We want our own small table-mounted SCARA arm, four axes, for customers who assemble electronics and small mechanical parts. They buy robot cells from us, and we plan on 600 arms a year. It has to reach 400 mm, lift through 150 mm and carry 3 kg, gripper included, and press parts in with 100 N. They'll place connectors with it, so I want ±0.02 mm repeatability. For cycle time, the tool should get to 5 m/s at full reach, 1 m/s up and down and 2,000°/s in roll. It should swing at least 120° either side of straight ahead and bring the tool in to 160 mm from the shoulder axis.

It bolts to the tables we already sell: four M8 on a 120 x 120 mm square, plus two 6 mm dowels 15 mm behind the front pair, on the same lines. The column gets 160 x 230 mm of table, sockets included but not the plugs. The guard's roof is 650 mm above the table. One person should be able to lift the arm into place, so 16 kg at most. Customers' grippers clamp on a 16 mm h7 shaft, need 30 mm of it, and run an 8 mm hose up the middle. They also want one 6 mm and two 4 mm air lines and 15 signal wires from the back of the column to the outer arm.

Our existing controller drives it: four servo axes at 200 V, 500 W of motors in all. It's a dry indoor hall behind a guard, so IP20 is enough. The arm must know its position at switch-on without a homing run, and the load must not drop when the power goes.

## Design

**What the arm has to move**

The worst case for the shoulder is the arm stretched, with 3 kg at 400 mm. I allow 5 kg for the outer arm, 2 kg for the inner link and 0.4 kg for the moving shaft. The inertia about the shoulder is then 3.4 × 0.4² + 5 × 0.29² plus a little for link and rotor, about 1.1 kg m². The weights tilt the shoulder bearing by about 30 N m. Pressing with 100 N tilts it the other way by 40 N m, less the arm's own weight.

I split the reach into 225 and 175 mm. Two equal links would also work, but the shorter outer one cuts the payload's inertia at the elbow from 0.12 to 0.09 kg m². With the elbow folded to 141° the tool comes in to 142 mm from the shoulder axis.

The lift can sit in the column and raise both links, or sit at the end and raise only the tool. A column lift moves 10.4 kg, so 102 N goes on weight alone, out of the 140 N that a 100 W motor gives through my lift drive. A lift at the end moves 3.4 kg. I put it there.

**Shoulder and elbow without play**

A precise planetary gearbox has around 3 arcminutes of play, which is 0.35 mm at 400 mm. That rules it out against ±0.02 mm. I use strain wave reducers, 50:1, with built-in crossed roller bearings: size 20 at the shoulder behind a 200 W motor, size 17 at the elbow behind 100 W. With two more 100 W motors the total is 500 W.

At 600°/s these motors turn at 5,000 rpm of their 6,000. Both joints together give 10.5 × 0.4 + 10.5 × 0.175 = 6.0 m/s at the tool. The shoulder's 56 N m peak accelerates 1.1 kg m² at 51 rad/s², so it is at speed in 0.2 s. The elbow has 34 N m for about 0.16 kg m². Twelve M3 screws of class 12.9 hold each outer ring. At 2 N m each clamps with about 3.3 kN, so the shoulder ring grips 12 × 3.3 kN × 0.15 × 42 mm = 250 N m.

Each motor is coaxial with its reducer, so no cable can pass through the joint. The bundle of thirteen cables and tubes is 19 mm across. It goes overhead in a 33 mm conduit between swivel fittings.

**One shaft that lifts and turns**

The tool shaft is a hollow 16 mm ball screw spline with an 11 mm bore and two nuts. Turning the upper nut lifts it at 16 mm a turn; turning the lower one rolls it. The controller turns both together to roll at constant height.

- **Lift:** one 9 mm belt on 32 and 42 teeth. Thrust is 0.85 × 42/32 × 2π / 0.016 = 438 N per N m of motor torque, so 140 N rated and 416 N peak.
- **Roll:** 10:1, which turns the motor at 4,333 rpm for 2,600°/s. In one stage from 18 teeth the wheel would have 180 teeth and be 172 mm across, in an arm 114 mm wide. Two stages fit, 18:60 and 20:60. At peak torque the belts pull 111 and 332 N. The first is 9 mm wide and good for 180 N, the second 20 mm and good for 400 N. Torque at the tool is 2.9 N m rated, 8.55 peak.

The speeds are tied together. At 1,100 mm/s with 2,600°/s of roll, the lift nut needs 4,125 + 433 rpm. Times 42/32 that is about 5,980 rpm at its motor, so I rate the axes there.

The idler between the roll belts runs in two 608 bearings 45 mm apart. The upper one carries about 230 N.

A 0.32 N m spring-applied brake sits on the lift motor. The load of 33 N needs only 33 × 0.016 / 2π / 1.31 = 0.064 N m there. The roll axis has no brake, and I come back to that.

**Castings for the body, bar and sheet for the rest**

Column, inner link and arm frame are A356 gravity die castings. Milling the column from solid would start from an 11 kg block, and 600 a year justifies dies. The column is cast on its side round a sand core, so its outside drafts from a centre parting. The link is closed on top, with ribbed bays below. The frame is a tray whose tower carries the lift nut, bored in one set-up with the roll nut's seat, because both nuts must share an axis on one shaft.

The cover is moulded in flame-retardant ABS, 2.5 mm thick. Flange, adapters, nut cover and nut plate are turned from 6061. The large pulleys are turned from toothed bar, and idler housing, bridge and brake yoke are milled. Plates and cable brackets are laser-cut steel. Motors, reducers, ball screw spline, brake, belts, small pulleys and connectors are bought.

**Stops**

The controller ends the shoulder's travel at 122°. At 122.7° a cast lug in a polyamide shoe meets an M8 screw on the column. In a runaway the shoulder motor can reach its full 6,000 rpm, which is 12.6 rad/s at the joint. The stretched arm then carries ½ × 1.1 × 12.6² = 87 J. The elbow may give way and the controller's limits may act before that, but neither is sure, so the shoe takes it all. The screw's head ploughs 14.1 mm into it, over 12.2°, and on that way the motor's 56 N m adds 12 J. The head crushes 1,240 mm³, which at 80 MPa is 99 J. That is why the shoe's walls are 16.5 mm thick: 5.2 mm would leave 132° of swing, but absorb only 30 J. Shoe and screw are renewed after a crash.

The elbow ends at 141°, and its urethane buffer touches at 143.3°. The tool shaft has a clamped collar and a urethane bumper at each end, 2 mm beyond the stroke.

**Wiring and position memory**

Motor power has its own 19-pole connector at the back; encoders and 24 V share a 17-pole one. Air unions and a 15-pole socket sit beside them and again on top of the arm. Two ties at each end hold the bundle to a bracket, so the plugs take no pull.

The encoders are multi-turn absolute. A 2,400 mAh cell feeds them at 0.2 mA, about 12,000 h without power. It is changed from outside. A 0.47 F capacitor bridges the change and loses under 0.03 V a minute.

**Order of assembly**

The shoulder drive is built on its flange and lowered into the column. Link, frame with the elbow reducer on it, and elbow motor follow. The roll nut's balls are caged, so it goes in on a dummy sleeve. Then come the idler and the roll belts, the second tensioned before the first because it moves the idler. The lift motor goes in with its belt slack. The shaft pushes the dummy sleeve out from above, and a cone on the upper nut's pulley enters the belt. Harness, cover and column plates come last.

**Check against the brief**

- Reach 400 mm, stroke 150 mm: met.
- 3 kg: met on drive torque, as above. On the tool shaft it is to be tested: at full speed 3 kg pulls outward with 3 × (10.5² × 0.225 + 21² × 0.175) = 306 N, and with the shaft down its end is already 200 mm below the lower nut. That bends the shaft with at least 306 × 0.2 = 61 N m. The stress at its grooves and the nut's allowed moment have to be worked out before release; if either is exceeded, the controller must slow the arm while the shaft is down. 100 N press: met, 140 N rated.
- Speed: met by motor speed, at 6.0 m/s, 1.1 m/s and 2,600°/s. The lift nut's 4,558 rpm has yet to be checked against its maker's limit.
- Swing ±122°, inner radius 142 mm: each met, but not both at once. With the shoulder past about 100° and the elbow folded fully toward the back, the arm would meet the conduit and the tool the column, so the controller must bar that corner, which the model's joint limits don't do yet. Whether the cells can spare it is still to be asked.
- Repeatability ±0.02 mm: to be tested.
- Table: bolts and dowels as given. Space 142 x 210 mm, from the shoulder flange's front edge to the sockets: met.
- Height: the conduit arches highest with the shoulder at its end of travel, where its fittings are only 191 mm apart. About 625 mm of conduit then peaks near 585 mm. Met on paper; to be tested with real conduit.
- Mass: 14 kg estimated; to be weighed.
- Tool shaft: 16 h7, 35 mm free, 11 mm bore: met. Air and signals: one 6 mm and two 4 mm tubes and 15 cores, met.
- 200 V, 500 W: met. That the existing controller reads these encoders and has a 24 V brake output isn't shown; its data must settle that. IP20: met; under the arm the gap round the shaft is 9 mm, below the 12.5 mm finger limit. On top the chimney stands open when the shaft is down, but only 1.5 mm is left round the nut plate inside it.
- No homing: met while the cell lasts.
- Load held without power: missed. The brake locks the lift nut, but the load can still try to screw the shaft down by turning the roll axis. That is 0.084 N m at the shaft and 0.008 N m at the roll motor, and only friction resists it. Friction is not enough to trust with a load above someone's hands, so the roll motor needs a spring-applied brake too before release. A motor with one built in is 30 to 40 mm longer, and the user socket's plug hangs 37 mm above ours, with its cable still to bend. The plugs, air unions and cables over the motor have to be laid out anew, and the brake's wiring worked out. The model has neither the brake nor the room for it.

Two more weak spots remain. The shoulder shoe's 99 J rest on the strength of polyamide when it is crushed slowly, so before release the stretched arm has to run into its stop once at full speed with 3 kg. The other weak spot I accept: two belts run round the tool shaft, so changing either means drawing the shaft and calibrating again.

design.py (build123d, millimetres) builds the pieces and their assembly, and ends with product, the parts list, where each made piece names the folder of its shop programs. Its other words: bodies: what moves as one, the first standing still; joins: how the copies of a body hold; joints: a tree, each at 0 in the pose drawn; stops: copies that meet at the end of a range; couples: gears, screws, belts and cables; cables: drawn only; order: each copy with the way it comes from, and how far; show: about six seconds of the product at work; stands: false if it is held, hung or bolted down; mounted: what a wall, door or bench holds; yearly: how many are made in a year; spec: the ratings, loads, sizes and flows of such a product; drives: what moves each axis; tools: tool points with their payload; unit: two parts of one bought reducer or screw; tolerances: datums, sizes and fits that matter, by piece. Part 1 of 4:

FILE: design.py
"""Four-axis table-mounted SCARA robot: 400 mm reach, 150 mm stroke, 3 kg payload."""

import functools
import math
from dataclasses import dataclass

from build123d import *


# ---------------------------------------------------------------- helpers for sizes
UP, DOWN, FORWARD = (0, 0, 1), (0, 0, -1), (0, -1, 0)
ON_FLOOR = (Align.CENTER, Align.CENTER, Align.MIN)
PITCH = {3: 0.5, 4: 0.7, 5: 0.8, 6: 1.0, 8: 1.25, 10: 1.5}
CLEAR = {3: 3.4, 4: 4.5, 5: 5.5}


def polar(r, angle, about=(0, 0)):
    return (about[0] + r * math.cos(math.radians(angle)), about[1] + r * math.sin(math.radians(angle)))


def circle_of(n, d, start=0, about=(0, 0)):
    return [polar(d / 2, start + k * 360 / n, about) for k in range(n)]


def both_x(*points):
    return [(s * x, y) for x, y in points for s in (1, -1)]


def both_y(*points):
    return [(x, s * y) for x, y in points for s in (1, -1)]


def level(points, z):
    return [(x, y, z) for x, y in points]


@dataclass
class Holes:
    """Like holes, drilled along way from spots on a face. kind: drill, tap or ream. cbore: diameter and depth. sink: a 90 degree countersink."""
    spots: list
    way: tuple
    d: float
    depth: float
    kind: str = "drill"
    through: bool = True
    cbore: tuple = None
    sink: float = None

    @property
    def pilot(self):
        return {"drill": self.d, "ream": self.d - 0.2, "tap": round(self.d - PITCH.get(self.d, 0) + 0.001, 1)}[self.kind]

    @property
    def pilot_depth(self):
        return self.depth + (0 if self.through else 1.5 * PITCH[self.d] + 0.2 if self.kind == "tap" else 0.7)


def tapped(spots, way, d, depth, through=False, sink=None):
    return Holes(spots, way, d, depth, "tap", through, sink=sink)


# ---------------------------------------------------------------- axes
LINK_LENGTH, ARM_LENGTH = 225, 175
J1_LIMIT, J2_LIMIT, ROLL_LIMIT = 122, 141, 360
J1_POSE, J2_POSE = -32, 112  # J1 from straight ahead (-y), J2 from stretched
STROKE = 150
DRAFT = 1.5
LEAD_IN = 0.5
EDGE_BREAK, RIM_BREAK = 0.3, 0.5  # on the cut edges that a hand meets, and round the faced ends of the base
FIT = 0.02  # play of a spigot in its H7 seat, off the spigot
THIN, SHEET, PLATE, THICK = 1.52, 2.66, 3.42, 4.76  # stock steel sheet
GROOVE_W, GROOVE_DEPTH, CORD = 2, 1.15, 1.5  # grooves and rebates for O-rings
M3_CBORE = (6, 3.5)
M3_MOUTH = M3_CBORE[0] + 2 * EDGE_BREAK


# ---------------------------------------------------------------- bought drives
@dataclass
class Servo:
    square: float
    corner_d: float
    flange_t: float
    body: float
    encoder: float
    pilot_d: float
    pilot_h: float
    screws: list
    shaft_d: float
    shaft: float


@dataclass
class Reducer:
    """A hat-type strain wave unit with its crossed roller bearing. z = 0 is the circular spline's face."""
    outer_d: float
    spigot_d: float
    length: float
    outer_circle: float
    inner_circle: float
    wave_d: float  # the mean; the ellipse's long axis is 2 % more
    small_seal: float
    large_seal: float
    hub: tuple
    servo: Servo


SERVO_200 = Servo(60, 79, 8, 62, 20, 50, 3, circle_of(4, 70, 45), 11, 30)
SERVO_100 = Servo(40, 54, 5, 52, 18, 30, 2.5, circle_of(2, 46, 45), 8, 25)
SHAFT_FLAT, SOCKET_OUT, SOCKET_SIDE, SOCKET_W, SOCKET_H = 0.5, 7.5, 7, 13, 12
SIZE_20 = Reducer(90, 70, 33.5, 84, 62, 49.4, 53, 72, (-7, 1), SERVO_200)
SIZE_17 = Reducer(80, 60, 32.5, 74, 54, 41.6, 45, 63, (-8, 1), SERVO_100)
RATIO, OUTER_SCREWS, INNER_SCREWS, INNER_START = 50, 12, 16, 11.25
SEAT_DEPTH = 2

# ---------------------------------------------------------------- base (z from the table, J1 on the origin)
FOOT_W, FOOT_T, FOOT_R = 142, 12, 7
RELIEF_W, RELIEF_H = 96, 1  # the foot stands on its two flanges, and is relieved between them
BASE_W, BASE_H, BASE_FRONT, BASE_REAR = 98, 163, -50, 132
NOSE_W, NOSE_Y, NOSE_BLEND = 48, -22, 9  # the front face between the two chamfers, and where these meet the sides
BASE_WALL, DECK_T, BASE_DRAFT = 8, 18, 1
CROWN_D, CROWN_Z, CROWN_CONE = 110, 143, 25  # the round seat of J1 bulges through the side walls
FOOT_X, FOOT_Y, FOOT_PITCHES, DOWEL_STEP = 60, -34, (0, 120, 135), 15  # 4 x M8 on 120 x 120 or 120 x 135, two 6 H7 dowels
FOOT_RISE, PILOT_PLAY = 0.1, 0.2  # of the countersinks on the flange
J1_BORE = 82
DECK_EARTH = polar(49, 80)  # under the deck
J1_STOP, STOP_LENGTH = (37, 60), 30  # two M8 cap screws, class 12.9
STOP_BOSS_D, STOP_BOSS_Z = 20, 125  # each stands in a boss under the deck
CONDUIT_Y = 105
NUT_ROOM_D, NUT_ROOM_Z = 45, 151  # milled: the conduit's lock nut is 41.6 over its corners
TOP_PLATE_W, TOP_PLATE_Y, TOP_PLATE_R = 92, (74, 129), 5
TOP_OPENING_W, TOP_OPENING_Y = 66, (81, 124.5)
TOP_SCREWS = both_x((40, 97), (40, 118))
REAR_PLATE_W, REAR_PLATE_Z, REAR_PLATE_R, REAR_WINDOW_W, REAR_WINDOW_Z = 86, (12, 148), 5, 64, (19, 139)
REAR_SEAT = BASE_REAR - 2  # floor of the connector plate's rebate
REAR_SCREWS = both_x(*[(37, z) for z in (21, 80, 139)])  # x and z
BOTTOM_PLATE_W, BOTTOM_PLATE_Y, BOTTOM_PLATE_R, BOTTOM_RECESS = 108, (-47, 128), 9, RELIEF_H + 3.8
BOTTOM_SCREWS = both_x(*[(45.5, y) for y in (-8, 54, 116)])
PLATE_GAP = 0.3

FLANGE_T, FLANGE_BOSS = 10, 5
FLANGE_SCREWS, FLANGE_DOWEL = circle_of(8, 98, 22.5), (0, 49)
J1_SEAT_Z = BASE_H + FLANGE_T - SEAT_DEPTH
FLANGE_BORE = 52  # passes the wave generator's long axis, 50.4
J1_ADAPTER_T, J1_SPIGOT_H, J1_ADAPTER_BORE, J1_ADAPTER_SEAL = 8, 5, 30, 49
J1_MOTOR_Z = BASE_H - FLANGE_BOSS - J1_ADAPTER_T

# ---------------------------------------------------------------- inner link (x from J1 to J2)
LINK_Z, LINK_TOP = 175, 212
LINK_R1, LINK_R2, LINK_EDGE = 50.5, 44.5, 1.5
LINK_WALL, LINK_RIB, LINK_CROSS_RIB, BUFFER_BOSS_D, BAY_R = 8, 7, 120, 21, 5
LINK_SEAT_1, LINK_SEAT_2 = J1_SEAT_Z + SIZE_20.length, 183
PILOT_H, RING_GAP, SEAL_ROOM = 5, 0.6, 2 * CORD + 0.2
# J1's stop is a cast lug under the link in a polyamide shoe, which meets a stop screw's head at 122.7 degrees. In a runaway the head crushes
# 1240 mm3 of the shoe: 99 J at 80 MPa and 8 kN. That covers the stretched arm's 87 J and the motor's push, and the link stands at 134.9 degrees.
# The screw shears at 27 kN, and its boss and the lug bear 20 kN. The lug itself would meet the screw at 136.9, before the link reaches the conduit fitting at 137.5.
# Shoe and screw are renewed after a crash, and the reducer is checked.
STOP_LUG_X, STOP_LUG_W, STOP_LUG_Z = (59, 95), 15, BASE_H + 0.5
STOP_PAD_X, STOP_PAD_W, STOP_PAD_Z = (57, 109), 20, 173
SHOE_WALL, SHOE_PLAY, SHOE_SCREW_X = 16.5, 0.05, 102
SHOE_MOUTH = (51.5, 56)  # x at the outside and at the lug: the ends slant round the J1 flange, 1 clear of it, and back the crushed part
# J2's buffer is the head of an M10 screw in a urethane sleeve, which the arm's lug meets at 143.3 degrees.
J2_BUFFER_R, BUFFER_SUNK, SLEEVE_D, SLEEVE_BORE, SLEEVE_H = 59, 3, 24, 16, 7

# ---------------------------------------------------------------- outer arm (x from J2 to the quill)
QUILL = (ARM_LENGTH, 0)
FRAME_Z, SEAM_Z, COVER_TOP = 220, 250, 384
ARM_HALF, TAIL_X, TAIL_R, NOSE_R, ARM_TAPER, ARM_BLEND = 57, -50, 54, 42, 11, 250
FRAME_EDGE = 2.5
FRAME_WALL, FLOOR_Z, LIP_INSET, LIP_Z, BOSS_Z, BOSS_R = 6.5, 227, 3.2, 251.5, 252, 6
J2_SEAT_Z = LINK_SEAT_2 + SIZE_17.length
J2_BOSS_D = 90
J2_BORE = 44  # passes the wave generator's long axis, 42.5
LUG_R, LUG_HALF, LUG_Z = 66, 25, 213  # meets the link's buffer
ADAPTER_D, ADAPTER_Z, ADAPTER_T, ADAPTER_H = 68, 225.5, 8, 11.5
ADAPTER_SCREWS = [polar(30.5, a) for a in (0, 112.5, 180, 270)]  # one stands off its quarter, so the adapter goes on one way

COVER_WALL, COVER_EDGE, FLUTE_EDGE = 2.5, 6, 2.5
CREASE_X, SLOPE, CREASE_R = 104, 35.5, 20
CHIMNEY_D, CHIMNEY_TOP, CHIMNEY_DRAFT, CHIMNEY_BLEND = 43, 369, 2, 3
FLUTES, FLUTE_WAYS, FLUTE_R, FLUTE_Z = both_y((147, 41.5), (-36.5, 28)), (79, -79, 147, -147), 5.5, 254.5
WINDOW_R, WINDOW_X = 30, 80
COVER_SCREWS = both_y((-22, 29.5), (86.5, 30))
# The cover is gated on the inner half of its seam face. The gate's vestige, up to 0.5 proud, stands free in a pocket of the frame's ledge; a land outside it keeps the seam shut.
GATE_X, GATE_L, GATE_T = 60, 16, 1.25
GATE_POCKET_L, GATE_POCKET_W, GATE_POCKET_R, GATE_POCKET_DEPTH, GATE_LAND = 30, 16, 6, 1, 0.85

PANEL_TOP = COVER_TOP - COVER_WALL
PANEL_CORNERS = [(93, 45.5, 5), (-10, 45.5, 8), (-25, 35.5, 4), (-26, 22, 6), (-32, 9, 10)]
EARTH_BOSS = (-21.5, -38.5)  # as high as the frame's rim, so that a key swings over it with the panel in place
PANEL_POSTS, POST_Z, POST_AF, POST_STUD = [(-6, 40), (-6, -40), (16, -40)], 234.5, 9.525, 9
BUTTON_AT, LARGE_UNION_AT, SMALL_UNIONS_AT, SOCKET_AT = (41, -16), (65, -15), [(65, 3), (36, 7)], (63, 20)
CONDUIT_D, FITTING_H, FITTING_THREAD, FITTING_BORE, SEAL_SEAT_D = 33, 39, 32, 25, 27
# The bundle as the ties draw it against a cable bracket's leg, which stands toward +x: x, y and diameter of each cable
BUNDLE = {"J2 power": (4.2, -5.5, 5), "J3 power": (1.6, 6.7, 5), "J4 power": (-0.6, -6.9, 5), "J2 encoder": (7, -1.7, 4.5), "J3 encoder": (5.7, 4.3, 4.5), "J4 encoder": (2.6, -0.8, 4.5),
          "brake": (-2.3, 7.6, 3), "button": (-5.7, -5.2, 3), "earth": (8, 1.7, 2.5), "user": (-5, 4, 6), "large air": (-2.6, -1.8, 6), "first air": (-0.1, 2.6, 4), "second air": (-7.4, -0.4, 4)}
BUNDLE_R, LANE_SPREAD = 9.4, 1.28  # in the seals and the conduit the cables lie so much further apart

# ---------------------------------------------------------------- quill and its two nuts
QUILL_D, QUILL_BORE, QUILL_Z, QUILL_LENGTH, LEAD = 16, 11, 108, 344, 16  # tool end 16 h7
COLLAR_D, COLLAR_H, TOOL_END = 32, 11, 35
SLIT, CLAMP_X, CLAMP_SEAT, CLAMP_CBORE = 1.2, 11.7, 3.2, 7.4  # each collar is slit, and drawn shut by one M4
TOOL_FLAT, TOOL_FLAT_Z, TOOL_FLAT_WAY = 1, (8, 18), 157.5  # clocks the tool, between two spline grooves
NUT_BODY_D, NUT_FLANGE_D, NUT_FLANGE_T, NUT_RING_H, NUT_CIRCLE, NUT_SEAT_D = 42, 54, 4, 18, 48, 32.5
SPLINE_SEAT_Z, SPLINE_LENGTH, SPLINE_NECK, SPLINE_CIRCLE = 230, 46.4, 13.4, 25
SPLINE_PAD_Z = SPLINE_SEAT_Z + 1
SPLINE_TOP = SPLINE_SEAT_Z + NUT_FLANGE_T + SPLINE_NECK
SCREW_NUT_Z, SCREW_LENGTH, SCREW_NECK, SCREW_CIRCLE = 281, 38, 9.7, 25.5
# The cast wall that carries the screw nut is bored in one set-up with the spline nut's seat, and takes the nut plate's spigot.
TOWER_R, TOWER_BORE, TOWER_Z, TOWER_HALF, TOWER_WAY = 34, 62, 284, 110, 8
TOWER_SCREWS, TOWER_DOWEL = [polar(TOWER_R, TOWER_WAY + a) for a in range(-100, 101, 40)], polar(TOWER_R, TOWER_WAY + 80)
NUT_PLATE_D, NUT_PLATE_T, NUT_SPIGOT_H, NUT_FIT = 75, 13, 3, 0.01
NUT_COVER_Z, NUT_COVER_STEPS, NUT_COVER_SCREWS = 219, ((70, 6), (56, 14), (38, 26.5)), circle_of(3, 63)
NUT_PAD_D, NUT_PAD_DRAFT = NUT_COVER_STEPS[0][0] + 1, 3  # the frame's pad for the nut cover
BUMPER_D, BUMPER_BORE, LOWER_BUMPER_H, UPPER_BUMPER_H = 30, 18, 4, 6
OVERRUN = 2  # from each end of the working stroke to its bumper
LIFT_UP = round(SPLINE_TOP - SPLINE_LENGTH - LOWER_BUMPER_H - (QUILL_Z + TOOL_END + COLLAR_H), 2)
LIFT_DOWN = STROKE + 2 * OVERRUN - LIFT_UP
UPPER_BUMPER_Z = QUILL_Z + QUILL_LENGTH - COLLAR_H - LIFT_DOWN - UPPER_BUMPER_H

# ---------------------------------------------------------------- belt drives, standard 3GT
BELT_PITCH, BELT_BACK, BELT_TOOTH, PITCH_LINE = 3, 1.27, 1.14, 0.38
TOOTH_R, TOOTH_FLANK, TOOTH_PLAY, LAND_R = 0.85, 10, 0.01, 0.25  # the round tooth, and the groove that takes it
MODULE = BELT_PITCH / math.pi
PINION_TEETH, WHEEL_TEETH, IDLER_TEETH, SPLINE_TEETH, LIFT_TEETH, SCREW_TEETH = 18, 60, 20, 60, 32, 42
LIFT_BELT, FIRST_BELT, SECOND_BELT = 270, 240, 300  # pitch lengths
ROLL_RATIO, LIFT_RATIO = WHEEL_TEETH / PINION_TEETH * SPLINE_TEETH / IDLER_TEETH, SCREW_TEETH / LIFT_TEETH


@dataclass
class Key:
    w: float
    length: float
    in_shaft: float
    in_hub: float


def tip_r(teeth):
    return teeth * MODULE / 2 - PITCH_LINE


def centres(length, small, large):
    """The distance between two pulleys that a stock belt spans."""
    free = length - BELT_PITCH * (small + large) / 2
    return round((free + math.sqrt(free ** 2 - 2 * (MODULE * (large - small)) ** 2)) / 4, 2)


def around(centre, points):
    return [(centre[0] + x, centre[1] + y) for x, y in points]


LIFT_ANGLE, IDLER_ANGLE, ROLL_ANGLE = 164, 192, 140
LIFT_MOTOR = polar(centres(LIFT_BELT, LIFT_TEETH, SCREW_TEETH), LIFT_ANGLE, QUILL)
IDLER = polar(centres(SECOND_BELT, IDLER_TEETH, SPLINE_TEETH), IDLER_ANGLE, QUILL)
ROLL_MOTOR = polar(centres(FIRST_BELT, PINION_TEETH, WHEEL_TEETH), ROLL_ANGLE, IDLER)
FIRST_BELT_Z, SECOND_BELT_Z, LIFT_BELT_Z = 239.3, 257, 275  # middles
NARROW_BELT, WIDE_BELT = 9, 20  # good for 180 and 400 N; the motors' peak torque pulls 111 and 332 N
BELT_ROOM, RIM_T, RIM_H, PINION_HUB_H = 1, 1, 2, 6

# Both idler pulleys lie between two 608 bearings. With 180 N in each span of the second belt the upper one carries 230 N: 40 000 h at top speed.
BEARING_D, BEARING_BORE, BEARING_W, BEARING_RING, BEARING_SHOULDER = 22, 8, 7, 12.5, 19.5
BEARING_PRESS, JOURNAL_PRESS, BEARING_FLOAT = 0.008, 0.004, 0.2  # lower seat K7, journals k5; the upper ring floats in H7
LOWER_BEARING_Z, UPPER_BEARING_Z = 225, 270
IDLER_SEAT_Z, IDLER_FOOT_Z, UPRIGHT_Z, BRIDGE_TOP = 226, LOWER_BEARING_Z + BEARING_W, 272, 279
IDLER_FOOT = [(-52, -29, 3.5), (-34, -29, 10), (40.5, -22.5, 3.5), (43.5, 10.5, 3.5), (-8, 16, 12), (-52, -4, 3.5)]
IDLER_SCREWS, IDLER_TRAVEL = [(-43, -23.5), (33, -17), (36, 5)], 2  # all clear of the belts and the lift motor plate
GUIDE_D, GUIDE_Z, GUIDE_PLAY = 28, 223, 0.2  # a boss under the foot runs in a slot in the floor
UPRIGHT, UPRIGHT_L, UPRIGHT_W, UPRIGHT_R = (-43, -10.5), 18, 13, 3
UPRIGHT_PLAY = 0.08  # in the bridge's milled pocket, off the upright
BRIDGE = [(-54.5, -18.5, 4), (14.5, -18.5, 14), (14.5, 14.5, 14), (-6, 14.5, 14), (-22, -1.5, 10), (-54.5, -1.5, 4)]
BRIDGE_SCREWS = around(UPRIGHT, both_x((4.5, 0)))
WHEEL_BORE, WHEEL_PRESS, PINION_PRESS, SHAFT_COLLAR_D = 10, 0.03, 0.02, 12
WHEEL_KEY, PINION_KEY = Key(3, 10, 1.8, 1.4), Key(2, 16, 1.2, 1)  # DIN 6885 A for shafts of 10 and 8; 75 and 71 MPa at peak torque

# The J3 plate slides along the arm, 3.5 toward the quill to slip its belt on and 1.5 away; the J4 plate 2.5 each way along its belt.
LIFT_PLATE_Z, LIFT_SLOTS, LIFT_TRAVEL, LIFT_SLACK, LIFT_EDGE = 284, [(-21.5, 22.5), (11, 23.5), (33.5, -0.5)], 2.5, 1, 18
ROLL_SLOTS, ROLL_TRAVEL = [(-10.5, 27), (15, 27), (-5, -31.5)], 2.5
TAB_W, TAB_H, TAB_R, JACK_H, ROLL_TAB = 12, 25, 3, 12.5, 35
LIFT_TURN = LIFT_ANGLE - 180
# The brake's yoke takes the motor's pilot in one bore and the brake's in another; both are bored in one set-up, so the brake runs true within 0.05.
BRAKE_D, BRAKE_H, BRAKE_Z, BRAKE_PILOT_H, BRAKE_EARS, BRAKE_EAR_T = 37, 19, 267, 2, circle_of(2, 44), 6.5
BRAKE_DISC, AIR_GAP, DISC_D, DISC_PLAY = (-8, -4.5), 0.1, 30, 0.1
YOKE_L, YOKE_W, YOKE_LEG_W, YOKE_WEB, YOKE_SPIGOT_D, YOKE_SPIGOT_H = 53, 36, 14, 2, 35, 4.5
BRAKE_SOCKET, BRAKE_THREAD = (-23, -23), 8
HUB_D, HUB_SQUARE, HUB_FLOAT, HUB_VENT, LIFT_BORE, LIFT_PRESS = 16, 12, 1, 5.5, 14, 0.04  # the square stands HUB_FLOAT beyond the disc on both sides
LIFT_SEAT_BAND = (-0.007, 0.004)  # the pulley's seat on the hub is 14 u6
HUB_BORE, HUB_BORE_BAND = SERVO_100.shaft_d + FIT, (-0.007, 0.008)  # 8 F7, which closes to a slip fit as the pulley is pressed on
LIFT_POSTS, ROLL_BOSSES = around(LIFT_MOTOR, LIFT_SLOTS), around(ROLL_MOTOR, ROLL_SLOTS)

# Each belt has a tension screw in a lug of the frame, its head facing outward: where it enters, which way it points, the lug's two sides.
JACK_LENGTH, JACK_LUG_T, JACK_LUG_H, JACK_SEAT = 16, 7, 6, 1
LIFT_JACK = ((127.5, 42.5, LIFT_PLATE_Z + THICK / 2), 180, (-5, 4))
ROLL_JACK = ((*polar(ROLL_TAB + 10.5, ROLL_ANGLE, ROLL_MOTOR), BOSS_Z + JACK_H), ROLL_ANGLE - 180, (-5, 5))
IDLER_JACK = ((26.5, IDLER[1] + UPRIGHT[1], SECOND_BELT_Z), 0, (-23, 4.5))

# ---------------------------------------------------------------- connectors and board
# Every lock nut on the rear plate takes a socket with its neighbours in place, and its corners stay 2 inside the window at any angle.
POWER_AT, SIGNAL_AT, CELL_AT, EARTH_AT = (0, 74), (16, 36), (-16, 36), (-25.5, 57)  # x and z on the rear plate
REAR_SOCKET_AT, REAR_LARGE_UNION, REAR_SMALL_UNIONS = (13, 108), (-19, 108), both_x((22, 129))
ROUND_THREAD, ROUND_FLAT, BUTTON_THREAD, LARGE_THREAD, SMALL_THREAD = 20, 9.3, 12, 14, 10  # a flat on each M20 thread keeps it from turning in its hole
POWER_FLANGE, POWER_FLANGE_T, POWER_SCREWS, POWER_THREAD = 44.5, 3, both_x(*both_y((17.45, 17.45))), 35  # square flange of shell size 24
# Twelve phases and the four motors' earth cores, 4.8 apart and 3 from the shell; the protective earth stands in the middle and leads by 3.
POWER_PINS, POWER_PIN_D, EARTH_LEAD = circle_of(6, 13) + circle_of(12, 25, 15), 1.6, 3
DSUB_CUT, DSUB_BODY, DSUB_SCREWS = (22.2, 13), (19.3, 10.7), both_x((12.5, 0))  # D-sub shell size E, mounted from the front
BRACKET_D, BRACKET_W, BRACKET_X, BRACKET_LEG, BRACKET_R = 40, 24, 24.5, 41, 1.5
JOG_Z, JOG_ANGLE, WAIST_W, WAIST_Z = 13.5, 60, 10, (27.5, 38)  # past the lock nut the leg steps in to the bundle
LEG_X = max(x + d / 2 for x, _, d in BUNDLE.values())
BOARD_W, BOARD_L, BOARD_T, BOARD_Y, STANDOFF_H = 72, 60, 1.6, 78, 8
BOARD_SCREWS = both_x((32, 26), (32, -26))
CELL_D, CELL_L = 14.3, 50.3  # size AA
BOARD_PLUGS, BOARD_HEADER, BOARD_CELL_PLUG = [(x, 6) for x in (25.5, 8.5, -8.5, -25.5)], (15, 21), (25, -8)


# ================================================================ features that many pieces share
def cut_holes(*sets):
    """Drills sets of holes in the part that is being built. Threads stand at their major diameter."""
    tools = []
    for h in sets:
        r, end = h.d / 2, h.depth
        mouth = h.cbore[0] / 2 if h.cbore else r
        section = [(0, 0), (h.sink / 2, 0), (mouth, h.sink / 2 - mouth)] if h.sink else [(0, 0), (mouth, 0)]
        if h.cbore:
            section += [(mouth, h.cbore[1]), (r, h.cbore[1])]
        if h.through:
            section += [(r, end), (0, end)]
        else:
            section += [(r, end), (h.pilot / 2, end), (h.pilot / 2, h.pilot_depth), (0, h.pilot_depth + 0.18 * h.pilot)]
        tool = Solid.revolve(Face(Wire.make_polygon([(x, 0, z) for x, z in section])), 360, Axis.Z)
        tools += [Plane(spot, z_dir=h.way).location * tool for spot in h.spots]
    add(tools, mode=Mode.SUBTRACT)


def stepped(*steps, start=0):
    """A lathe contour (radius, z) from steps of (diameter, z at which it ends)."""
    points = []
    for d, z in steps:
        points += [(d / 2, start), (d / 2, z)]
        start = z
    return points


def broken(outside, inside, size=0.3):
    """Both contours of a turned piece, from bottom to top, with a lead-in chamfer on each square outer corner."""
    loop, sides = [Vector(p) for p in outside + inside[::-1]], ([], [])
    for k, p in enumerate(loop):
        a, b = p - loop[k - 1], loop[(k + 1) % len(loop)] - p
        square = p.X > 0 and min(a.length, b.length) > 0.1 and a.normalized().cross(b.normalized()).Z > 0.99
        c = min(size, 0.4 * a.length, 0.4 * b.length)
        sides[k >= len(outside)].extend((round(q.X, 3), round(q.Y, 3)) for q in ((p - a.normalized() * c, p + b.normalized() * c) if square else (p,)))
    return sides[0], sides[1][::-1]


def spin(points, mode=Mode.ADD, at=(0, 0)):
    """Revolves a section of (radius, z) about an upright axis."""
    section = Face(Wire.make_polygon([(at[0] + r, at[1], z) for r, z in points]))
    revolve(section, Axis((*at, 0), UP), mode=mode)


def turn(contours):
    spin(contours[0] + contours[1][::-1])


def barrel(d, z0, z1, at=(0, 0), mode=Mode.ADD, taper=0):
    """A round boss or bore from z0, where it is d across, to z1."""
    spin([(0, z0), (d / 2, z0), (d / 2 - abs(z1 - z0) * math.tan(math.radians(taper)), z1), (0, z1)], mode, at)


def seat(d, mouth, floor, at=(0, 0)):
    """A bored seat with a lead-in at its mouth."""
    way = math.copysign(LEAD_IN, floor - mouth)
    spin([(0, mouth), (d / 2 + LEAD_IN, mouth), (d / 2, mouth + way), (d / 2, floor), (0, floor)], Mode.SUBTRACT, at)


def punch(points, d):
    with Locations(*points):
        Circle(d / 2, mode=Mode.SUBTRACT)


def rounded_box(width, span, radius):
    """A sketch: centred in x, from span[0] to span[1] in y."""
    with BuildSketch() as sketch:
        with Locations((0, sum(span) / 2)):
            RectangleRounded(width, span[1] - span[0], radius)
    return sketch.sketch


def rounded_polygon(corners):
    """A sketch from corners (x, y, radius), listed anticlockwise."""
    with BuildSketch() as sketch:
        Polygon(*[c[:2] for c in corners], align=None)
        for x, y, r in corners:
            if r:
                fillet(sketch.vertices().sort_by_distance((x, y, 0))[0], r)
    return sketch.sketch


def wrap(r1, r2, span):
    """A sketch round two circles, the second span along x."""
    lean = math.degrees(math.acos((r1 - r2) / span))
    with BuildSketch() as sketch:
        with BuildLine():
            ThreePointArc(polar(r1, lean), (-r1, 0), polar(r1, -lean))
            Line(polar(r1, -lean), polar(r2, -lean, (span, 0)))
            ThreePointArc(polar(r2, -lean, (span, 0)), (span + r2, 0), polar(r2, lean, (span, 0)))
            Line(polar(r2, lean, (span, 0)), polar(r1, lean))
        make_face()
    return sketch.sketch


def sector(r0, r1, half, about=(0, 0)):
    """A sketch of a ring's sector about +x, with rounded corners."""
    with BuildSketch() as sketch:
        with BuildLine():
            ThreePointArc(*[polar(r1, a, about) for a in (-half, 0, half)])
            Line(polar(r1, half, about), polar(r0, half, about))
            ThreePointArc(*[polar(r0, a, about) for a in (half, 0, -half)])
            Line(polar(r0, -half, about), polar(r1, -half, about))
        make_face()
        fillet(sketch.vertices(), 2)
    return sketch.sketch


def raised(sketch, z0, z1, taper=0, mode=Mode.ADD):
    """Extrudes a sketch from z0 to z1; a positive taper narrows it on the way."""
    solids = []
    for face in sketch.faces():
        solid = Solid.extrude(Pos(0, 0, z0) * face, (0, 0, z1 - z0))
        if taper:
            sides = [f for f in solid.faces() if abs(f.normal_at().Z) < 0.5]
            solid = solid.draft(sides, Plane((0, 0, z0), z_dir=(0, 0, z1 - z0)), taper)
        solids.append(solid)
    add(solids, mode=mode)


def edges_at(part, z):
    return [e for e in part.edges() if all(abs(e.position_at(t).Z - z) < 1e-4 for t in (0, 0.5, 1))]


def lean(length, angle=DRAFT):
    return length * math.tan(math.radians(angle))


# ================================================================ base
BASE_TOP_HOLES = [
    tapped(level(FLANGE_SCREWS, BASE_H), DOWN, 4, 12),
    Holes([(*FLANGE_DOWEL, BASE_H)], DOWN, 4, 7, "ream", False),
    tapped(level(both_x(J1_STOP), BASE_H), DOWN, 8, STOP_LENGTH + 2),
    tapped(level(TOP_SCREWS, BASE_H - SHEET), DOWN, 3, 6.5),
    tapped([(*DECK_EARTH, BASE_H)], DOWN, 4, DECK_T, True)]
FOOT_PATTERN = [(both_x(*[(FOOT_X, FOOT_Y + y) for y in FOOT_PITCHES]), 9, "drill"), (both_x((FOOT_X, FOOT_Y + DOWEL_STEP)), 6, "ream")]
BASE_FOOT_HOLES = [
    *[Holes(level(spots, 0), UP, d, FOOT_T + 0.5, kind, sink=d + 2 * EDGE_BREAK) for spots, d, kind in FOOT_PATTERN],
    tapped(level(BOTTOM_SCREWS, BOTTOM_RECESS), UP, 4, 8.5)]
# The upper mouths lie on the flange's draft, so their countersinks begin FOOT_RISE above it; a pilot guides each in its hole.
BASE_FOOT_SINKS = [Holes(level(spots, FOOT_T + FOOT_RISE), DOWN, d - PILOT_PLAY, 1, sink=d + 2 * (EDGE_BREAK + FOOT_RISE)) for spots, d, _ in FOOT_PATTERN]
REAR_RIM = BASE_REAR - lean(REAR_PLATE_W / 2 + PLATE_GAP, BASE_DRAFT)  # where the drafted rear face meets the rebate's sides
BASE_REAR_HOLES = [tapped([(x, REAR_SEAT, z) for x, z in REAR_SCREWS], FORWARD, 4, BASE_WALL + 0.5, True)]


def base_plan(half_w, nose, inset, radius):
    """The plan of the body (with a nose) or of the foot. Front and rear lean away from the parting at x = 0."""
    front, rear, x = BASE_FRONT + inset, BASE_REAR - inset, half_w - inset
    if nose:
        x0, blend = NOSE_W / 2 - 0.45 * inset, max(NOSE_BLEND - inset, radius)
        side = [(x0, front + lean(x0, BASE_DRAFT), blend), (x, NOSE_Y + 0.4 * inset, blend)]
    else:
        side = [(x, front + lean(x, BASE_DRAFT), radius)]
    side.append((x, rear - lean(x, BASE_DRAFT), radius))
    return rounded_polygon([(0, front, 0), *side, (0, rear, 0), *[(-x, y, r) for x, y, r in side[::-1]]])


def base_section(z0, z1):
    """A prism along y whose floor and roof lean away from the parting; z0 and z1 hold at x = 0."""
    x, drop = FOOT_W / 2 + 1, lean(FOOT_W / 2 + 1, BASE_DRAFT)
    section = rounded_polygon([(0, z0, 0), (x, z0 + drop, 0), (x, z1 - drop, 0), (0, z1, 0), (-x, z1 - drop, 0), (-x, z0 + drop, 0)])
    return Solid.extrude((Pos(0, BASE_FRONT - 10) * (Plane.XZ * section)).face(), (0, BASE_REAR - BASE_FRONT + 20, 0))


def base_outside(stock=0):
    """The base as it lies in the die; stock is added where it is machined."""
    with BuildPart() as base:
        add(base_section(-10, FOOT_T + lean(FOOT_X, BASE_DRAFT)))
        raised(base_plan(BASE_W / 2, True, 0, 3), 1, BASE_H + stock)
        fillet([e for e in base.edges(Select.NEW) if abs(e.center().Z - FOOT_T) < 1.5], 2.5)
        raised(base_plan(FOOT_W / 2, False, 0, FOOT_R), -stock, BASE_H + stock, mode=Mode.INTERSECT)
        with BuildPart(mode=Mode.PRIVATE) as crown:
            r, corner = CROWN_D / 2, Vector(BASE_W / 2, NOSE_Y)
            spin([(0, CROWN_Z - CROWN_CONE), (r - 9, CROWN_Z - CROWN_CONE), (r, CROWN_Z), (r, BASE_H + stock), (0, BASE_H + stock)])
            chamfer_way = corner - Vector(NOSE_W / 2, BASE_FRONT + lean(NOSE_W / 2, BASE_DRAFT))  # the two chamfers run on across it
            side = [(*tuple(corner + chamfer_way * k)[:2], 0) for k in (-0.5, 0.5)] + [(r + 5, r + 5, 0)]
            raised(rounded_polygon(side + [(-x, y, 0) for x, y, _ in side[::-1]]), 0, BASE_H + stock, mode=Mode.INTERSECT)
        add(crown.part)
    return base.part


def base_room(past=0):
    """What the sand core leaves free; past lengthens it through the openings."""
    with BuildPart() as room:
        raised(base_plan(BASE_W / 2, True, BASE_WALL, 4), -1 - past, BASE_H - DECK_T)
        with BuildPart(mode=Mode.PRIVATE) as bosses:
            for x, y in both_x(J1_STOP):
                raised(Pos(x, y) * Rot(0, 0, 0 if x > 0 else 180) * wrap(STOP_BOSS_D / 2, STOP_BOSS_D / 2, BASE_WALL + 2), BASE_H, STOP_BOSS_Z)
            fillet(edges_at(bosses, STOP_BOSS_Z), 4)
        add(bosses.part, mode=Mode.SUBTRACT)
        fillet(list({*room.edges(Select.NEW), *edges_at(room, BASE_H - DECK_T)}), 3)
        raised(rounded_box(TOP_OPENING_W, TOP_OPENING_Y, 5), REAR_WINDOW_Z[1] - 8, BASE_H + 1 + past)
        with BuildSketch(Plane.XZ.offset(BASE_WALL + 4 - BASE_REAR)):
            add(rounded_box(REAR_WINDOW_W, REAR_WINDOW_Z, 6))
        extrude(amount=-(BASE_WALL + 6 + past))
    return room.part


def grown(width, span, radius, by=PLATE_GAP):
    return rounded_box(width + 2 * by, (span[0] - by, span[1] + by), radius + by)


def make_base():
    with BuildPart() as base:
        add(base_outside())
        chamfer(edges_at(base, 0) + edges_at(base, BASE_H), RIM_BREAK)
        add(base_room(), mode=Mode.SUBTRACT)
        seat(J1_BORE, BASE_H, BASE_H - DECK_T - 0.5)
        raised(grown(TOP_PLATE_W, TOP_PLATE_Y, TOP_PLATE_R), BASE_H - SHEET, BASE_H, mode=Mode.SUBTRACT)
        raised(grown(TOP_PLATE_W, TOP_PLATE_Y, TOP_PLATE_R, PLATE_GAP + EDGE_BREAK), BASE_H, BASE_H - 2 * EDGE_BREAK, 45, Mode.SUBTRACT)
        barrel(NUT_ROOM_D, NUT_ROOM_Z, BASE_H, (0, CONDUIT_Y), Mode.SUBTRACT)
        raised(rounded_box(RELIEF_W, (BASE_FRONT - 5, BASE_REAR + 5), 1), 0, RELIEF_H, mode=Mode.SUBTRACT)
        raised(grown(BOTTOM_PLATE_W, BOTTOM_PLATE_Y, BOTTOM_PLATE_R), 0, BOTTOM_RECESS, mode=Mode.SUBTRACT)
        with BuildSketch(Plane.XZ.offset(-BASE_REAR)):
            add(grown(REAR_PLATE_W, REAR_PLATE_Z, REAR_PLATE_R))
        extrude(amount=BASE_REAR - REAR_SEAT, mode=Mode.SUBTRACT)
        with BuildSketch(Plane.XZ.offset(EDGE_BREAK - REAR_RIM)):
            add(grown(REAR_PLATE_W, REAR_PLATE_Z, REAR_PLATE_R))
        extrude(amount=REAR_SEAT - BASE_REAR, taper=-45, mode=Mode.SUBTRACT)
        cut_holes(*BASE_TOP_HOLES, *BASE_FOOT_HOLES, *BASE_REAR_HOLES)
        cut_holes(*BASE_FOOT_SINKS)
    return base.part


# The J1 flange carries the reducer above and the motor's adapter below; z = 0 lies on the base.
FLANGE_SEAT = FLANGE_T - SEAT_DEPTH
FLANGE_CONTOURS = broken(stepped((J1_BORE - FIT, 0), (CROWN_D, FLANGE_T), start=-FLANGE_BOSS),
                         stepped((FLANGE_BORE, FLANGE_SEAT - GROOVE_DEPTH), (SIZE_20.small_seal + SEAL_ROOM, FLANGE_SEAT), (SIZE_20.spigot_d, FLANGE_T), start=-FLANGE_BOSS), LEAD_IN)
FLANGE_TOP_HOLES = [Holes(level(FLANGE_SCREWS, FLANGE_T), DOWN, CLEAR[4], FLANGE_T, cbore=(7.6, 4.5)),
                    Holes([(*FLANGE_DOWEL, FLANGE_T)], DOWN, 4.03, FLANGE_T, "ream")]
FLANGE_LOW_HOLES = [Holes(level(circle_of(INNER_SCREWS, SIZE_20.inner_circle, INNER_START), -FLANGE_BOSS), UP, CLEAR[3], FLANGE_BOSS + FLANGE_SEAT, cbore=(6, FLANGE_BOSS)),
                    tapped(level(SERVO_200.screws, -FLANGE_BOSS), UP, 4, 10.1)]


def make_j1_flange():
    with BuildPart() as flange:
        turn(FLANGE_CONTOURS)
        cut_holes(*FLANGE_TOP_HOLES, *FLANGE_LOW_HOLES)
    return flange.part


# The adapter goes on the motor before the wave generator does; z = 0 is the motor's face.
J1_ADAPTER_H = J1_ADAPTER_T + J1_SPIGOT_H
J1_ADAPTER_CONTOURS = broken(stepped((SERVO_200.corner_d, J1_ADAPTER_T), (FLANGE_BORE - FIT, J1_ADAPTER_H)),
                             stepped((SERVO_200.pilot_d + 2 * GROOVE_W, GROOVE_DEPTH), (SERVO_200.pilot_d, SERVO_200.pilot_h + 0.5), (J1_ADAPTER_BORE, J1_ADAPTER_H)), LEAD_IN)
J1_GROOVE_D, J1_GROOVE_Z = FLANGE_BORE - 2 * GROOVE_DEPTH, J1_ADAPTER_T + (J1_SPIGOT_H - GROOVE_W) / 2
J1_ADAPTER_HOLES = Holes(level(SERVO_200.screws, 0), UP, CLEAR[4], J1_ADAPTER_T)


def make_j1_adapter():
    with BuildPart() as adapter:
        turn(J1_ADAPTER_CONTOURS)
        spin(stepped((J1_GROOVE_D, J1_GROOVE_Z + GROOVE_W), (FLANGE_BORE + 1, J1_GROOVE_Z), start=J1_GROOVE_Z), Mode.SUBTRACT)
        cut_holes(J1_ADAPTER_HOLES)
    return adapter.part


# ================================================================ inner link
ELBOW = (LINK_LENGTH, 0)
LINK_TOP_HOLES = [Holes(level(circle_of(OUTER_SCREWS, SIZE_20.outer_circle), LINK_TOP), DOWN, CLEAR[3], LINK_TOP - LINK_SEAT_1, cbore=M3_CBORE, sink=M3_MOUTH),
                  Holes([(LINK_LENGTH - J2_BUFFER_R, 0, LINK_TOP)], DOWN, 10, BUFFER_SUNK + 22.3, "tap", False, (SLEEVE_BORE + 0.5, BUFFER_SUNK))]
LINK_LOW_HOLES = [Holes(level(circle_of(OUTER_SCREWS, SIZE_17.outer_circle, 0, ELBOW), LINK_Z), UP, CLEAR[3], LINK_SEAT_2 - LINK_Z, cbore=(6, 4), sink=M3_MOUTH),
                  tapped([(SHOE_SCREW_X, 0, STOP_PAD_Z)], UP, 4, 9)]


def link_plan(inset=0):
    return wrap(LINK_R1 - inset, LINK_R2 - inset, LINK_LENGTH)


def stop_lug_plan(out=0):
    """Round at its outer end, where the shoe closes."""
    x0, x1, y = STOP_LUG_X[0] - out, STOP_LUG_X[1] + out, STOP_LUG_W / 2 + out
    return rounded_polygon([(x0, -y, 1 + out), (x1, -y, 6 + out), (x1, y, 6 + out), (x0, y, 1 + out)])


def link_casting(stock=0):
    """Closed above, with four ribbed bays that open downward, and the J1 stop lug under its middle rib."""
    with BuildPart() as link:
        raised(link_plan(), LINK_Z, LINK_TOP + stock, DRAFT)
        fillet(edges_at(link, LINK_TOP + stock), LINK_EDGE)
        with BuildSketch(mode=Mode.PRIVATE) as plan:
            add(link_plan(LINK_WALL))
            for x, d in ((0, SIZE_20.outer_d + 2 * LINK_RIB), (LINK_LENGTH, SIZE_17.outer_d + 2 * LINK_RIB)):
                punch([(x, 0)], d)
            for x0, x1 in ((0, LINK_CROSS_RIB - BUFFER_BOSS_D / 2), (LINK_LENGTH - J2_BUFFER_R, LINK_LENGTH)):
                add(Pos(x0, 0) * wrap(BUFFER_BOSS_D / 2, BUFFER_BOSS_D / 2, x1 - x0), mode=Mode.SUBTRACT)
            with Locations((LINK_CROSS_RIB, 0)):
                Rectangle(LINK_LENGTH, LINK_RIB, mode=Mode.SUBTRACT)
                Rectangle(LINK_RIB, 2 * LINK_R1, mode=Mode.SUBTRACT)
            offset(amount=-BAY_R, kind=Kind.ARC)
            offset(amount=BAY_R, kind=Kind.ARC)
        with BuildPart(mode=Mode.PRIVATE) as bays:
            raised(plan.sketch, LINK_Z, LINK_TOP - LINK_WALL, 2)
            fillet(edges_at(bays, LINK_TOP - LINK_WALL), 3)
        add(bays.part, mode=Mode.SUBTRACT)
        raised(Rot(0, 0, -90) * rounded_box(STOP_PAD_W, STOP_PAD_X, 3), LINK_Z, STOP_PAD_Z - stock, 3)
        raised(stop_lug_plan(1.5 * stock), STOP_PAD_Z - stock, STOP_LUG_Z - stock, 3 if stock else 0)
    return link.part


def make_inner_link():
    with BuildPart() as link:
        add(link_casting())
        chamfer(edges_at(link, STOP_LUG_Z), LEAD_IN)
        for size, at, mouth, floor, way in ((SIZE_20, (0, 0), LINK_Z, LINK_SEAT_1, 1), (SIZE_17, ELBOW, LINK_TOP, LINK_SEAT_2, -1)):
            seat(size.outer_d + 2 * RING_GAP, mouth, floor - way * PILOT_H, at)
            seat(size.outer_d, floor - way * PILOT_H, floor, at)
            barrel(size.large_seal + SEAL_ROOM, floor, floor + way * GROOVE_DEPTH, at, Mode.SUBTRACT)  # for the O-ring and grease
        cut_holes(*LINK_TOP_HOLES, *LINK_LOW_HOLES)
    return link.part


SHOE_H = STOP_PAD_Z - STOP_LUG_Z
SHOE_HOLE = Holes([(SHOE_SCREW_X, 0, 0)], UP, CLEAR[4], SHOE_H, cbore=(7.6, 4.5))


def shoe_plan():
    """A U that opens toward J1, with a lead-in at its mouth."""
    outer, inner = STOP_LUG_W / 2 + SHOE_WALL, STOP_LUG_W / 2 + SHOE_PLAY
    side = [(STOP_PAD_X[1], outer, 6), (SHOE_MOUTH[0], outer, 1), (SHOE_MOUTH[1], inner, 1), (STOP_LUG_X[1] + SHOE_PLAY, inner, 6)]
    return rounded_polygon(side + [(x, -y, r) for x, y, r in side[::-1]])


def make_stop_shoe():  # z = 0 is its lower face
    return plate(shoe_plan(), SHOE_H, SHOE_HOLE)


# ================================================================ outer arm
def arm_plan(inset=0):
    """The outline of the arm at the seam: round behind J2, straight, then tapering to the round nose."""
    nose, tip = NOSE_R - inset, 90 - ARM_TAPER
    tail = [polar(TAIL_R - inset, a, (TAIL_X + TAIL_R, ARM_HALF - TAIL_R)) for a in (90, 135, 180)]
    bend = ARM_LENGTH - (ARM_HALF - NOSE_R / math.cos(math.radians(ARM_TAPER))) / math.tan(math.radians(ARM_TAPER)) - lean(ARM_BLEND, ARM_TAPER / 2)
    blend = [polar(ARM_BLEND - inset, a, (bend, ARM_HALF - ARM_BLEND)) for a in (tip, 90 - ARM_TAPER / 2, 90)]
    with BuildSketch() as plan:
        with BuildLine():
            flank = [Line(polar(nose, tip, QUILL), blend[0]), ThreePointArc(*blend), Line(blend[2], tail[0]), ThreePointArc(*tail)]
            mirror(flank, Plane.XZ)
            Line(*both_y(tail[2]))
            ThreePointArc(*[polar(nose, a, QUILL) for a in (-tip, 0, tip)])
        make_face()
    return plan.sketch


RIM_BOSSES = LIFT_POSTS + ROLL_BOSSES + [EARTH_BOSS]
FRAME_TOP_HOLES = [
    Holes(level(circle_of(INNER_SCREWS, SIZE_17.inner_circle, INNER_START), ADAPTER_Z), DOWN, CLEAR[3], ADAPTER_Z - J2_SEAT_Z, cbore=(6, 4)),
    tapped(level(ADAPTER_SCREWS, ADAPTER_Z), DOWN, 3, 6.8),
    tapped(level(around(QUILL, TOWER_SCREWS), TOWER_Z), DOWN, 3, 9),
    Holes(level(around(QUILL, [TOWER_DOWEL]), TOWER_Z), DOWN, 3, 6, "ream", False),
    tapped(level(ROLL_BOSSES + [EARTH_BOSS], BOSS_Z) + level(FLUTES, LIP_Z), DOWN, 4, 9.5),
    tapped(level(LIFT_POSTS, BOSS_Z) + level(PANEL_POSTS, POST_Z), DOWN, 5, POST_STUD + 1.3)]
FRAME_LOW_HOLES = [
    tapped(level(circle_of(6, NUT_CIRCLE, 30, QUILL), NUT_COVER_Z), UP, 3, SPLINE_PAD_Z - NUT_COVER_Z, True),
    tapped(level(around(QUILL, NUT_COVER_SCREWS), NUT_COVER_Z), UP, 3, 7),
    tapped(level(around(IDLER, IDLER_SCREWS), FRAME_Z), UP, 4, FLOOR_Z - FRAME_Z, True, 4 + 2 * EDGE_BREAK)]
JACKS = LIFT_JACK, ROLL_JACK, IDLER_JACK
JACK_HOLES = [Holes([at], (*polar(1, way), 0), d, JACK_LUG_T + 0.3, kind) for (at, way, _), d, kind in zip(JACKS, (4, CLEAR[4], CLEAR[4]), ("tap", "drill", "drill"))]
JACK_SEAT_DROP = 4  # the face under a pulling screw's head is milled so far down


def lug_frame(jack):
    """In plan: the origin where the screw enters its lug, x along the screw."""
    return Location(jack[0][:2], jack[1])


def idler_seat():
    """The face on which the idler housing slides."""
    with BuildSketch() as face:
        add(Pos(IDLER) * rounded_polygon(IDLER_FOOT))
        offset(amount=IDLER_TRAVEL + 0.5, kind=Kind.ARC)
    return face.sketch


def guide_slot():
    with BuildSketch() as slot:
        with Locations(IDLER):
            SlotCenterToCenter(2 * IDLER_TRAVEL, GUIDE_D + GUIDE_PLAY)
    return slot.sketch


def gate_pocket():
    """Open toward the inside of the tray."""
    outer = GATE_LAND - ARM_HALF
    return Pos(GATE_X, 0) * rounded_box(GATE_POCKET_L, (outer, outer + GATE_POCKET_W), GATE_POCKET_R)


def frame_outside():
    with BuildPart() as tray:
        raised(arm_plan(), SEAM_Z, FRAME_Z, DRAFT)
        fillet(edges_at(tray, FRAME_Z), FRAME_EDGE)
    return tray.part

def frame_casting(stock=0):
    """A tray with the J2 boss and the stop lug below, and bosses, lugs and the screw nut's tower inside."""
    tower = Location(QUILL, TOWER_WAY)
    with BuildPart() as frame:
        add(frame_outside())
        raised(arm_plan(LIP_INSET), SEAM_Z, LIP_Z, 3)
        with BuildPart(mode=Mode.PRIVATE) as room:
            raised(arm_plan(FRAME_WALL), LIP_Z, FLOOR_Z, DRAFT)
            fillet(edges_at(room, FLOOR_Z), 3)
            for x, y in RIM_BOSSES + FLUTES + [polar(JACK_LUG_T / 2 + 1, ROLL_JACK[1], ROLL_JACK[0])]:
                if abs(y) > 25:  # webbed to the wall
                    raised(Pos(x, y) * Rot(0, 0, math.copysign(90 if x > 0 else 147, y)) * wrap(BOSS_R, BOSS_R, 15), LIP_Z, FLOOR_Z - 1, -DRAFT, Mode.SUBTRACT)
                else:
                    barrel(2 * BOSS_R, LIP_Z, FLOOR_Z - 1, (x, y), Mode.SUBTRACT, -DRAFT)
            raised(tower * sector(TOWER_R - 1, TOWER_R + 20, TOWER_HALF + 5), LIP_Z, FLOOR_Z - 1, -DRAFT, Mode.SUBTRACT)  # joins the tower to the wall
        add(room.part, mode=Mode.SUBTRACT)
        for at in RIM_BOSSES:
            barrel(2 * BOSS_R - 1.5, LIP_Z, BOSS_Z + stock, at, taper=3)
        for at in PANEL_POSTS:
            barrel(2 * BOSS_R - 0.6, FLOOR_Z, POST_Z + stock, at, taper=3)
        barrel(2 * TOWER_R, FLOOR_Z, SPLINE_PAD_Z, QUILL, taper=3)
        spread = lean(stock, 1)
        raised(tower * sector(TOWER_BORE / 2 - 1 + spread, NUT_PLATE_D / 2 - spread, TOWER_HALF), TOWER_Z + stock, FLOOR_Z - 1, -1)
        for jack in JACKS:
            front, (right, left) = 0.2 if jack is LIFT_JACK else -JACK_SEAT, jack[2]
            plan = rounded_polygon([(front, right, 1.5), (JACK_LUG_T, right, 1.5), (JACK_LUG_T, left, 1.5), (front, left, 1.5)])
            raised(lug_frame(jack) * plan, jack[0][2] + JACK_LUG_H, FLOOR_Z - 1, -1)
        barrel(J2_BOSS_D, FRAME_Z, J2_SEAT_Z - SEAT_DEPTH, taper=3)
        raised(sector(J2_BOSS_D / 2 - 5, LUG_R, LUG_HALF), FRAME_Z, LUG_Z, 2)
        underside = next(f for f in frame.faces().filter_by(Plane.XY) if abs(f.center().Z - FRAME_Z) < 1e-4)
        fillet(underside.inner_wires().edges(), 1.5)
        barrel(NUT_PAD_D, FRAME_Z, NUT_COVER_Z - stock, QUILL, taper=NUT_PAD_DRAFT)
    return frame.part


def make_arm_frame():
    with BuildPart() as frame:
        add(frame_casting())
        chamfer(edges_at(frame, NUT_COVER_Z), EDGE_BREAK)
        raised(gate_pocket(), SEAM_Z - GATE_POCKET_DEPTH, LIP_Z, mode=Mode.SUBTRACT)
        seat(SIZE_17.spigot_d, J2_SEAT_Z - SEAT_DEPTH, J2_SEAT_Z)
        seat(J2_BORE, ADAPTER_Z, J2_SEAT_Z)
        barrel(SIZE_17.small_seal + SEAL_ROOM, J2_SEAT_Z, J2_SEAT_Z + GROOVE_DEPTH, mode=Mode.SUBTRACT)
        barrel(ADAPTER_D, ADAPTER_Z, FLOOR_Z, mode=Mode.SUBTRACT)
        raised(idler_seat(), IDLER_SEAT_Z, BOSS_Z, mode=Mode.SUBTRACT)
        raised(guide_slot(), GUIDE_Z, IDLER_SEAT_Z, mode=Mode.SUBTRACT)
        seat(TOWER_BORE, TOWER_Z, SPLINE_SEAT_Z, QUILL)
        seat(NUT_BODY_D, SPLINE_SEAT_Z, NUT_COVER_Z, QUILL)
        for jack in JACKS[1:]:
            with Locations(lug_frame(jack) * Pos(0, sum(jack[2]) / 2, jack[0][2] - JACK_SEAT_DROP)):
                Box(2, jack[2][1] - jack[2][0] + 2, 2 * JACK_LUG_H, align=(Align.MAX, Align.CENTER, Align.MIN), mode=Mode.SUBTRACT)
        cut_holes(*FRAME_TOP_HOLES, *FRAME_LOW_HOLES, *JACK_HOLES)
    return frame.part


@functools.cache
def cover_body(wall):
    """The cover's outside (wall 0) or the room inside it, which runs out at the seam and at the chimney's mouth."""
    floor = SEAM_Z - (1 if wall else 0)
    top, crease = COVER_TOP - wall, CREASE_X - lean(wall, SLOPE / 2)
    with BuildPart() as body:
        raised(arm_plan(wall - lean(SEAM_Z - floor)), floor, COVER_TOP + 1, DRAFT)
        side = rounded_polygon([(-70, floor - 1, 0), (230, floor - 1, 0), (230, top - lean(230 - crease, SLOPE), 0), (crease, top, CREASE_R - wall), (-70, top, 0)])
        extrude(Plane.XZ * side, 70, both=True, mode=Mode.INTERSECT)
        roof = [e for f in body.faces() if f.normal_at().Z > 0.5 for e in f.edges()]
        fillet([e for e in roof if sum(e.is_same(other) for other in roof) == 1], COVER_EDGE - wall)
        mouth = CHIMNEY_TOP + (1 if wall else 0)
        barrel(CHIMNEY_D - 2 * wall - 2 * lean(mouth - CHIMNEY_TOP, CHIMNEY_DRAFT), mouth, TOWER_Z, QUILL, taper=-CHIMNEY_DRAFT)
        fillet([e for e in body.edges(Select.NEW) if e.geom_type not in (GeomType.LINE, GeomType.CIRCLE)], CHIMNEY_BLEND + wall)
        flute, ledge = wrap(FLUTE_R + wall, FLUTE_R + wall + 8, 20), LIP_Z if wall else FLUTE_Z
        raised(Sketch([Pos(at) * Rot(0, 0, way) * flute for at, way in zip(FLUTES, FLUTE_WAYS)]), ledge, COVER_TOP, -1, Mode.SUBTRACT)
        fillet([e for e in body.edges(Select.NEW) if e.center().Z > ledge + 0.5], 1 if wall else FLUTE_EDGE)
    return body.part


COVER_HOLES = [Holes(level(COVER_SCREWS, COVER_TOP), DOWN, CLEAR[3], COVER_WALL, sink=6.72), Holes(level(FLUTES, FLUTE_Z), DOWN, CLEAR[4], FLUTE_Z - LIP_Z)]


def cover_skin():
    """The outside, less the window for the panel and the screw holes."""
    with BuildPart() as skin:
        add(cover_body(0))
        window = rounded_polygon([(-WINDOW_R, -WINDOW_R, WINDOW_R - 0.5), (WINDOW_X, -WINDOW_R, 4), (WINDOW_X, WINDOW_R, 4), (-WINDOW_R, WINDOW_R, WINDOW_R - 0.5)])
        raised(window, PANEL_TOP - 1, COVER_TOP + 1, -2, Mode.SUBTRACT)
        cut_holes(*COVER_HOLES)
    return skin.part


def make_arm_cover():
    with BuildPart() as cover:
        add(cover_skin())
        add(cover_body(COVER_WALL), mode=Mode.SUBTRACT)
    return cover.part


# ================================================================ sheet metal (z = 0 is the inner or lower face)
def slots(points, width, travel, angle=0):
    with Locations(*points):
        SlotCenterToCenter(2 * travel, width, rotation=angle, mode=Mode.SUBTRACT)


def services(large, small, socket):
    """The cut-outs for three air unions and the 15-pin user socket."""
    punch([large], LARGE_THREAD + 0.3)
    punch(small, SMALL_THREAD + 0.3)
    with Locations(socket):
        RectangleRounded(*DSUB_CUT, 2, mode=Mode.SUBTRACT)
        SlotCenterToCenter(math.dist(*DSUB_SCREWS), 3.2, mode=Mode.SUBTRACT)


def bend_tab(x, width, t, radius, height, angle=0):
    """Adds a tab that is bent up, with its outer face at x along the direction angle."""
    root = x - t - radius
    with BuildSketch(Plane.XZ, mode=Mode.PRIVATE) as side:
        with Locations((root, t + radius)):
            Circle(t + radius)
            Circle(radius, mode=Mode.SUBTRACT)
            Rectangle(t + radius, t + radius, align=(Align.MIN, Align.MAX), mode=Mode.INTERSECT)
        with Locations((x, t + radius)):
            Rectangle(t, height - t - radius, align=(Align.MAX, Align.MIN))
    add(Rot(0, 0, angle) * Pos(0, width / 2, 0) * Solid.extrude(side.sketch.face(), (0, -width, 0)))


def plate(flat, t, *holes):
    with BuildPart() as part:
        extrude(flat, t, dir=UP)
        cut_holes(*holes)
    return part.part


TOP_PLATE_HOLES = [Holes(level(TOP_SCREWS, SHEET), DOWN, CLEAR[3], SHEET, sink=6.72)]
BOTTOM_PLATE_HOLES = [Holes(level(BOTTOM_SCREWS, 0), UP, CLEAR[4], PLATE, sink=8.96)]
STANDOFFS = [(x, y + BOARD_Y) for x, y in BOARD_SCREWS]
STANDOFF_HOLES = Holes(level(STANDOFFS, 0), UP, 4.2, PLATE)
REAR_PLATE_HOLES = [Holes([(*EARTH_AT, PLATE)], DOWN, 4, PLATE), tapped(level(around(POWER_AT, POWER_SCREWS), PLATE), DOWN, 3, PLATE, True)]
PANEL_HOLES = [Holes(level(PANEL_POSTS, PLATE), DOWN, CLEAR[4], PLATE, sink=8.96), tapped(level(COVER_SCREWS, PLATE), DOWN, 3, PLATE, True)]


def top_plate_flat():
    with BuildSketch() as flat:
        add(rounded_box(TOP_PLATE_W, TOP_PLATE_Y, TOP_PLATE_R))
        punch([(0, CONDUIT_Y)], FITTING_THREAD + 0.4)
    return flat.sketch


def make_top_plate():
    return plate(top_plate_flat(), SHEET, *TOP_PLATE_HOLES)


def bottom_plate_flat():
    return rounded_box(BOTTOM_PLATE_W, BOTTOM_PLATE_Y, BOTTOM_PLATE_R)


def make_bottom_plate():
    return plate(bottom_plate_flat(), PLATE, *BOTTOM_PLATE_HOLES, STANDOFF_HOLES)


def flatted(play=0):
    """A sketch of an M20 fixing thread with its flat, or of its hole."""
    with BuildSketch() as section:
        Circle((ROUND_THREAD + play) / 2)
        with Locations((0, ROUND_FLAT + play / 2)):
            Rectangle(ROUND_THREAD, ROUND_THREAD, align=(Align.CENTER, Align.MIN), mode=Mode.SUBTRACT)
    return section.sketch


def rear_plate_flat():
    with BuildSketch() as flat:
        add(rounded_box(REAR_PLATE_W, REAR_PLATE_Z, REAR_PLATE_R))
        punch(REAR_SCREWS, CLEAR[4])
        punch([POWER_AT], POWER_THREAD + 0.5)
        with Locations(SIGNAL_AT, CELL_AT):
            add(flatted(0.3), mode=Mode.SUBTRACT)
        services(REAR_LARGE_UNION, REAR_SMALL_UNIONS, REAR_SOCKET_AT)
    return flat.sketch


def make_rear_plate():
    return plate(rear_plate_flat(), PLATE, *REAR_PLATE_HOLES)
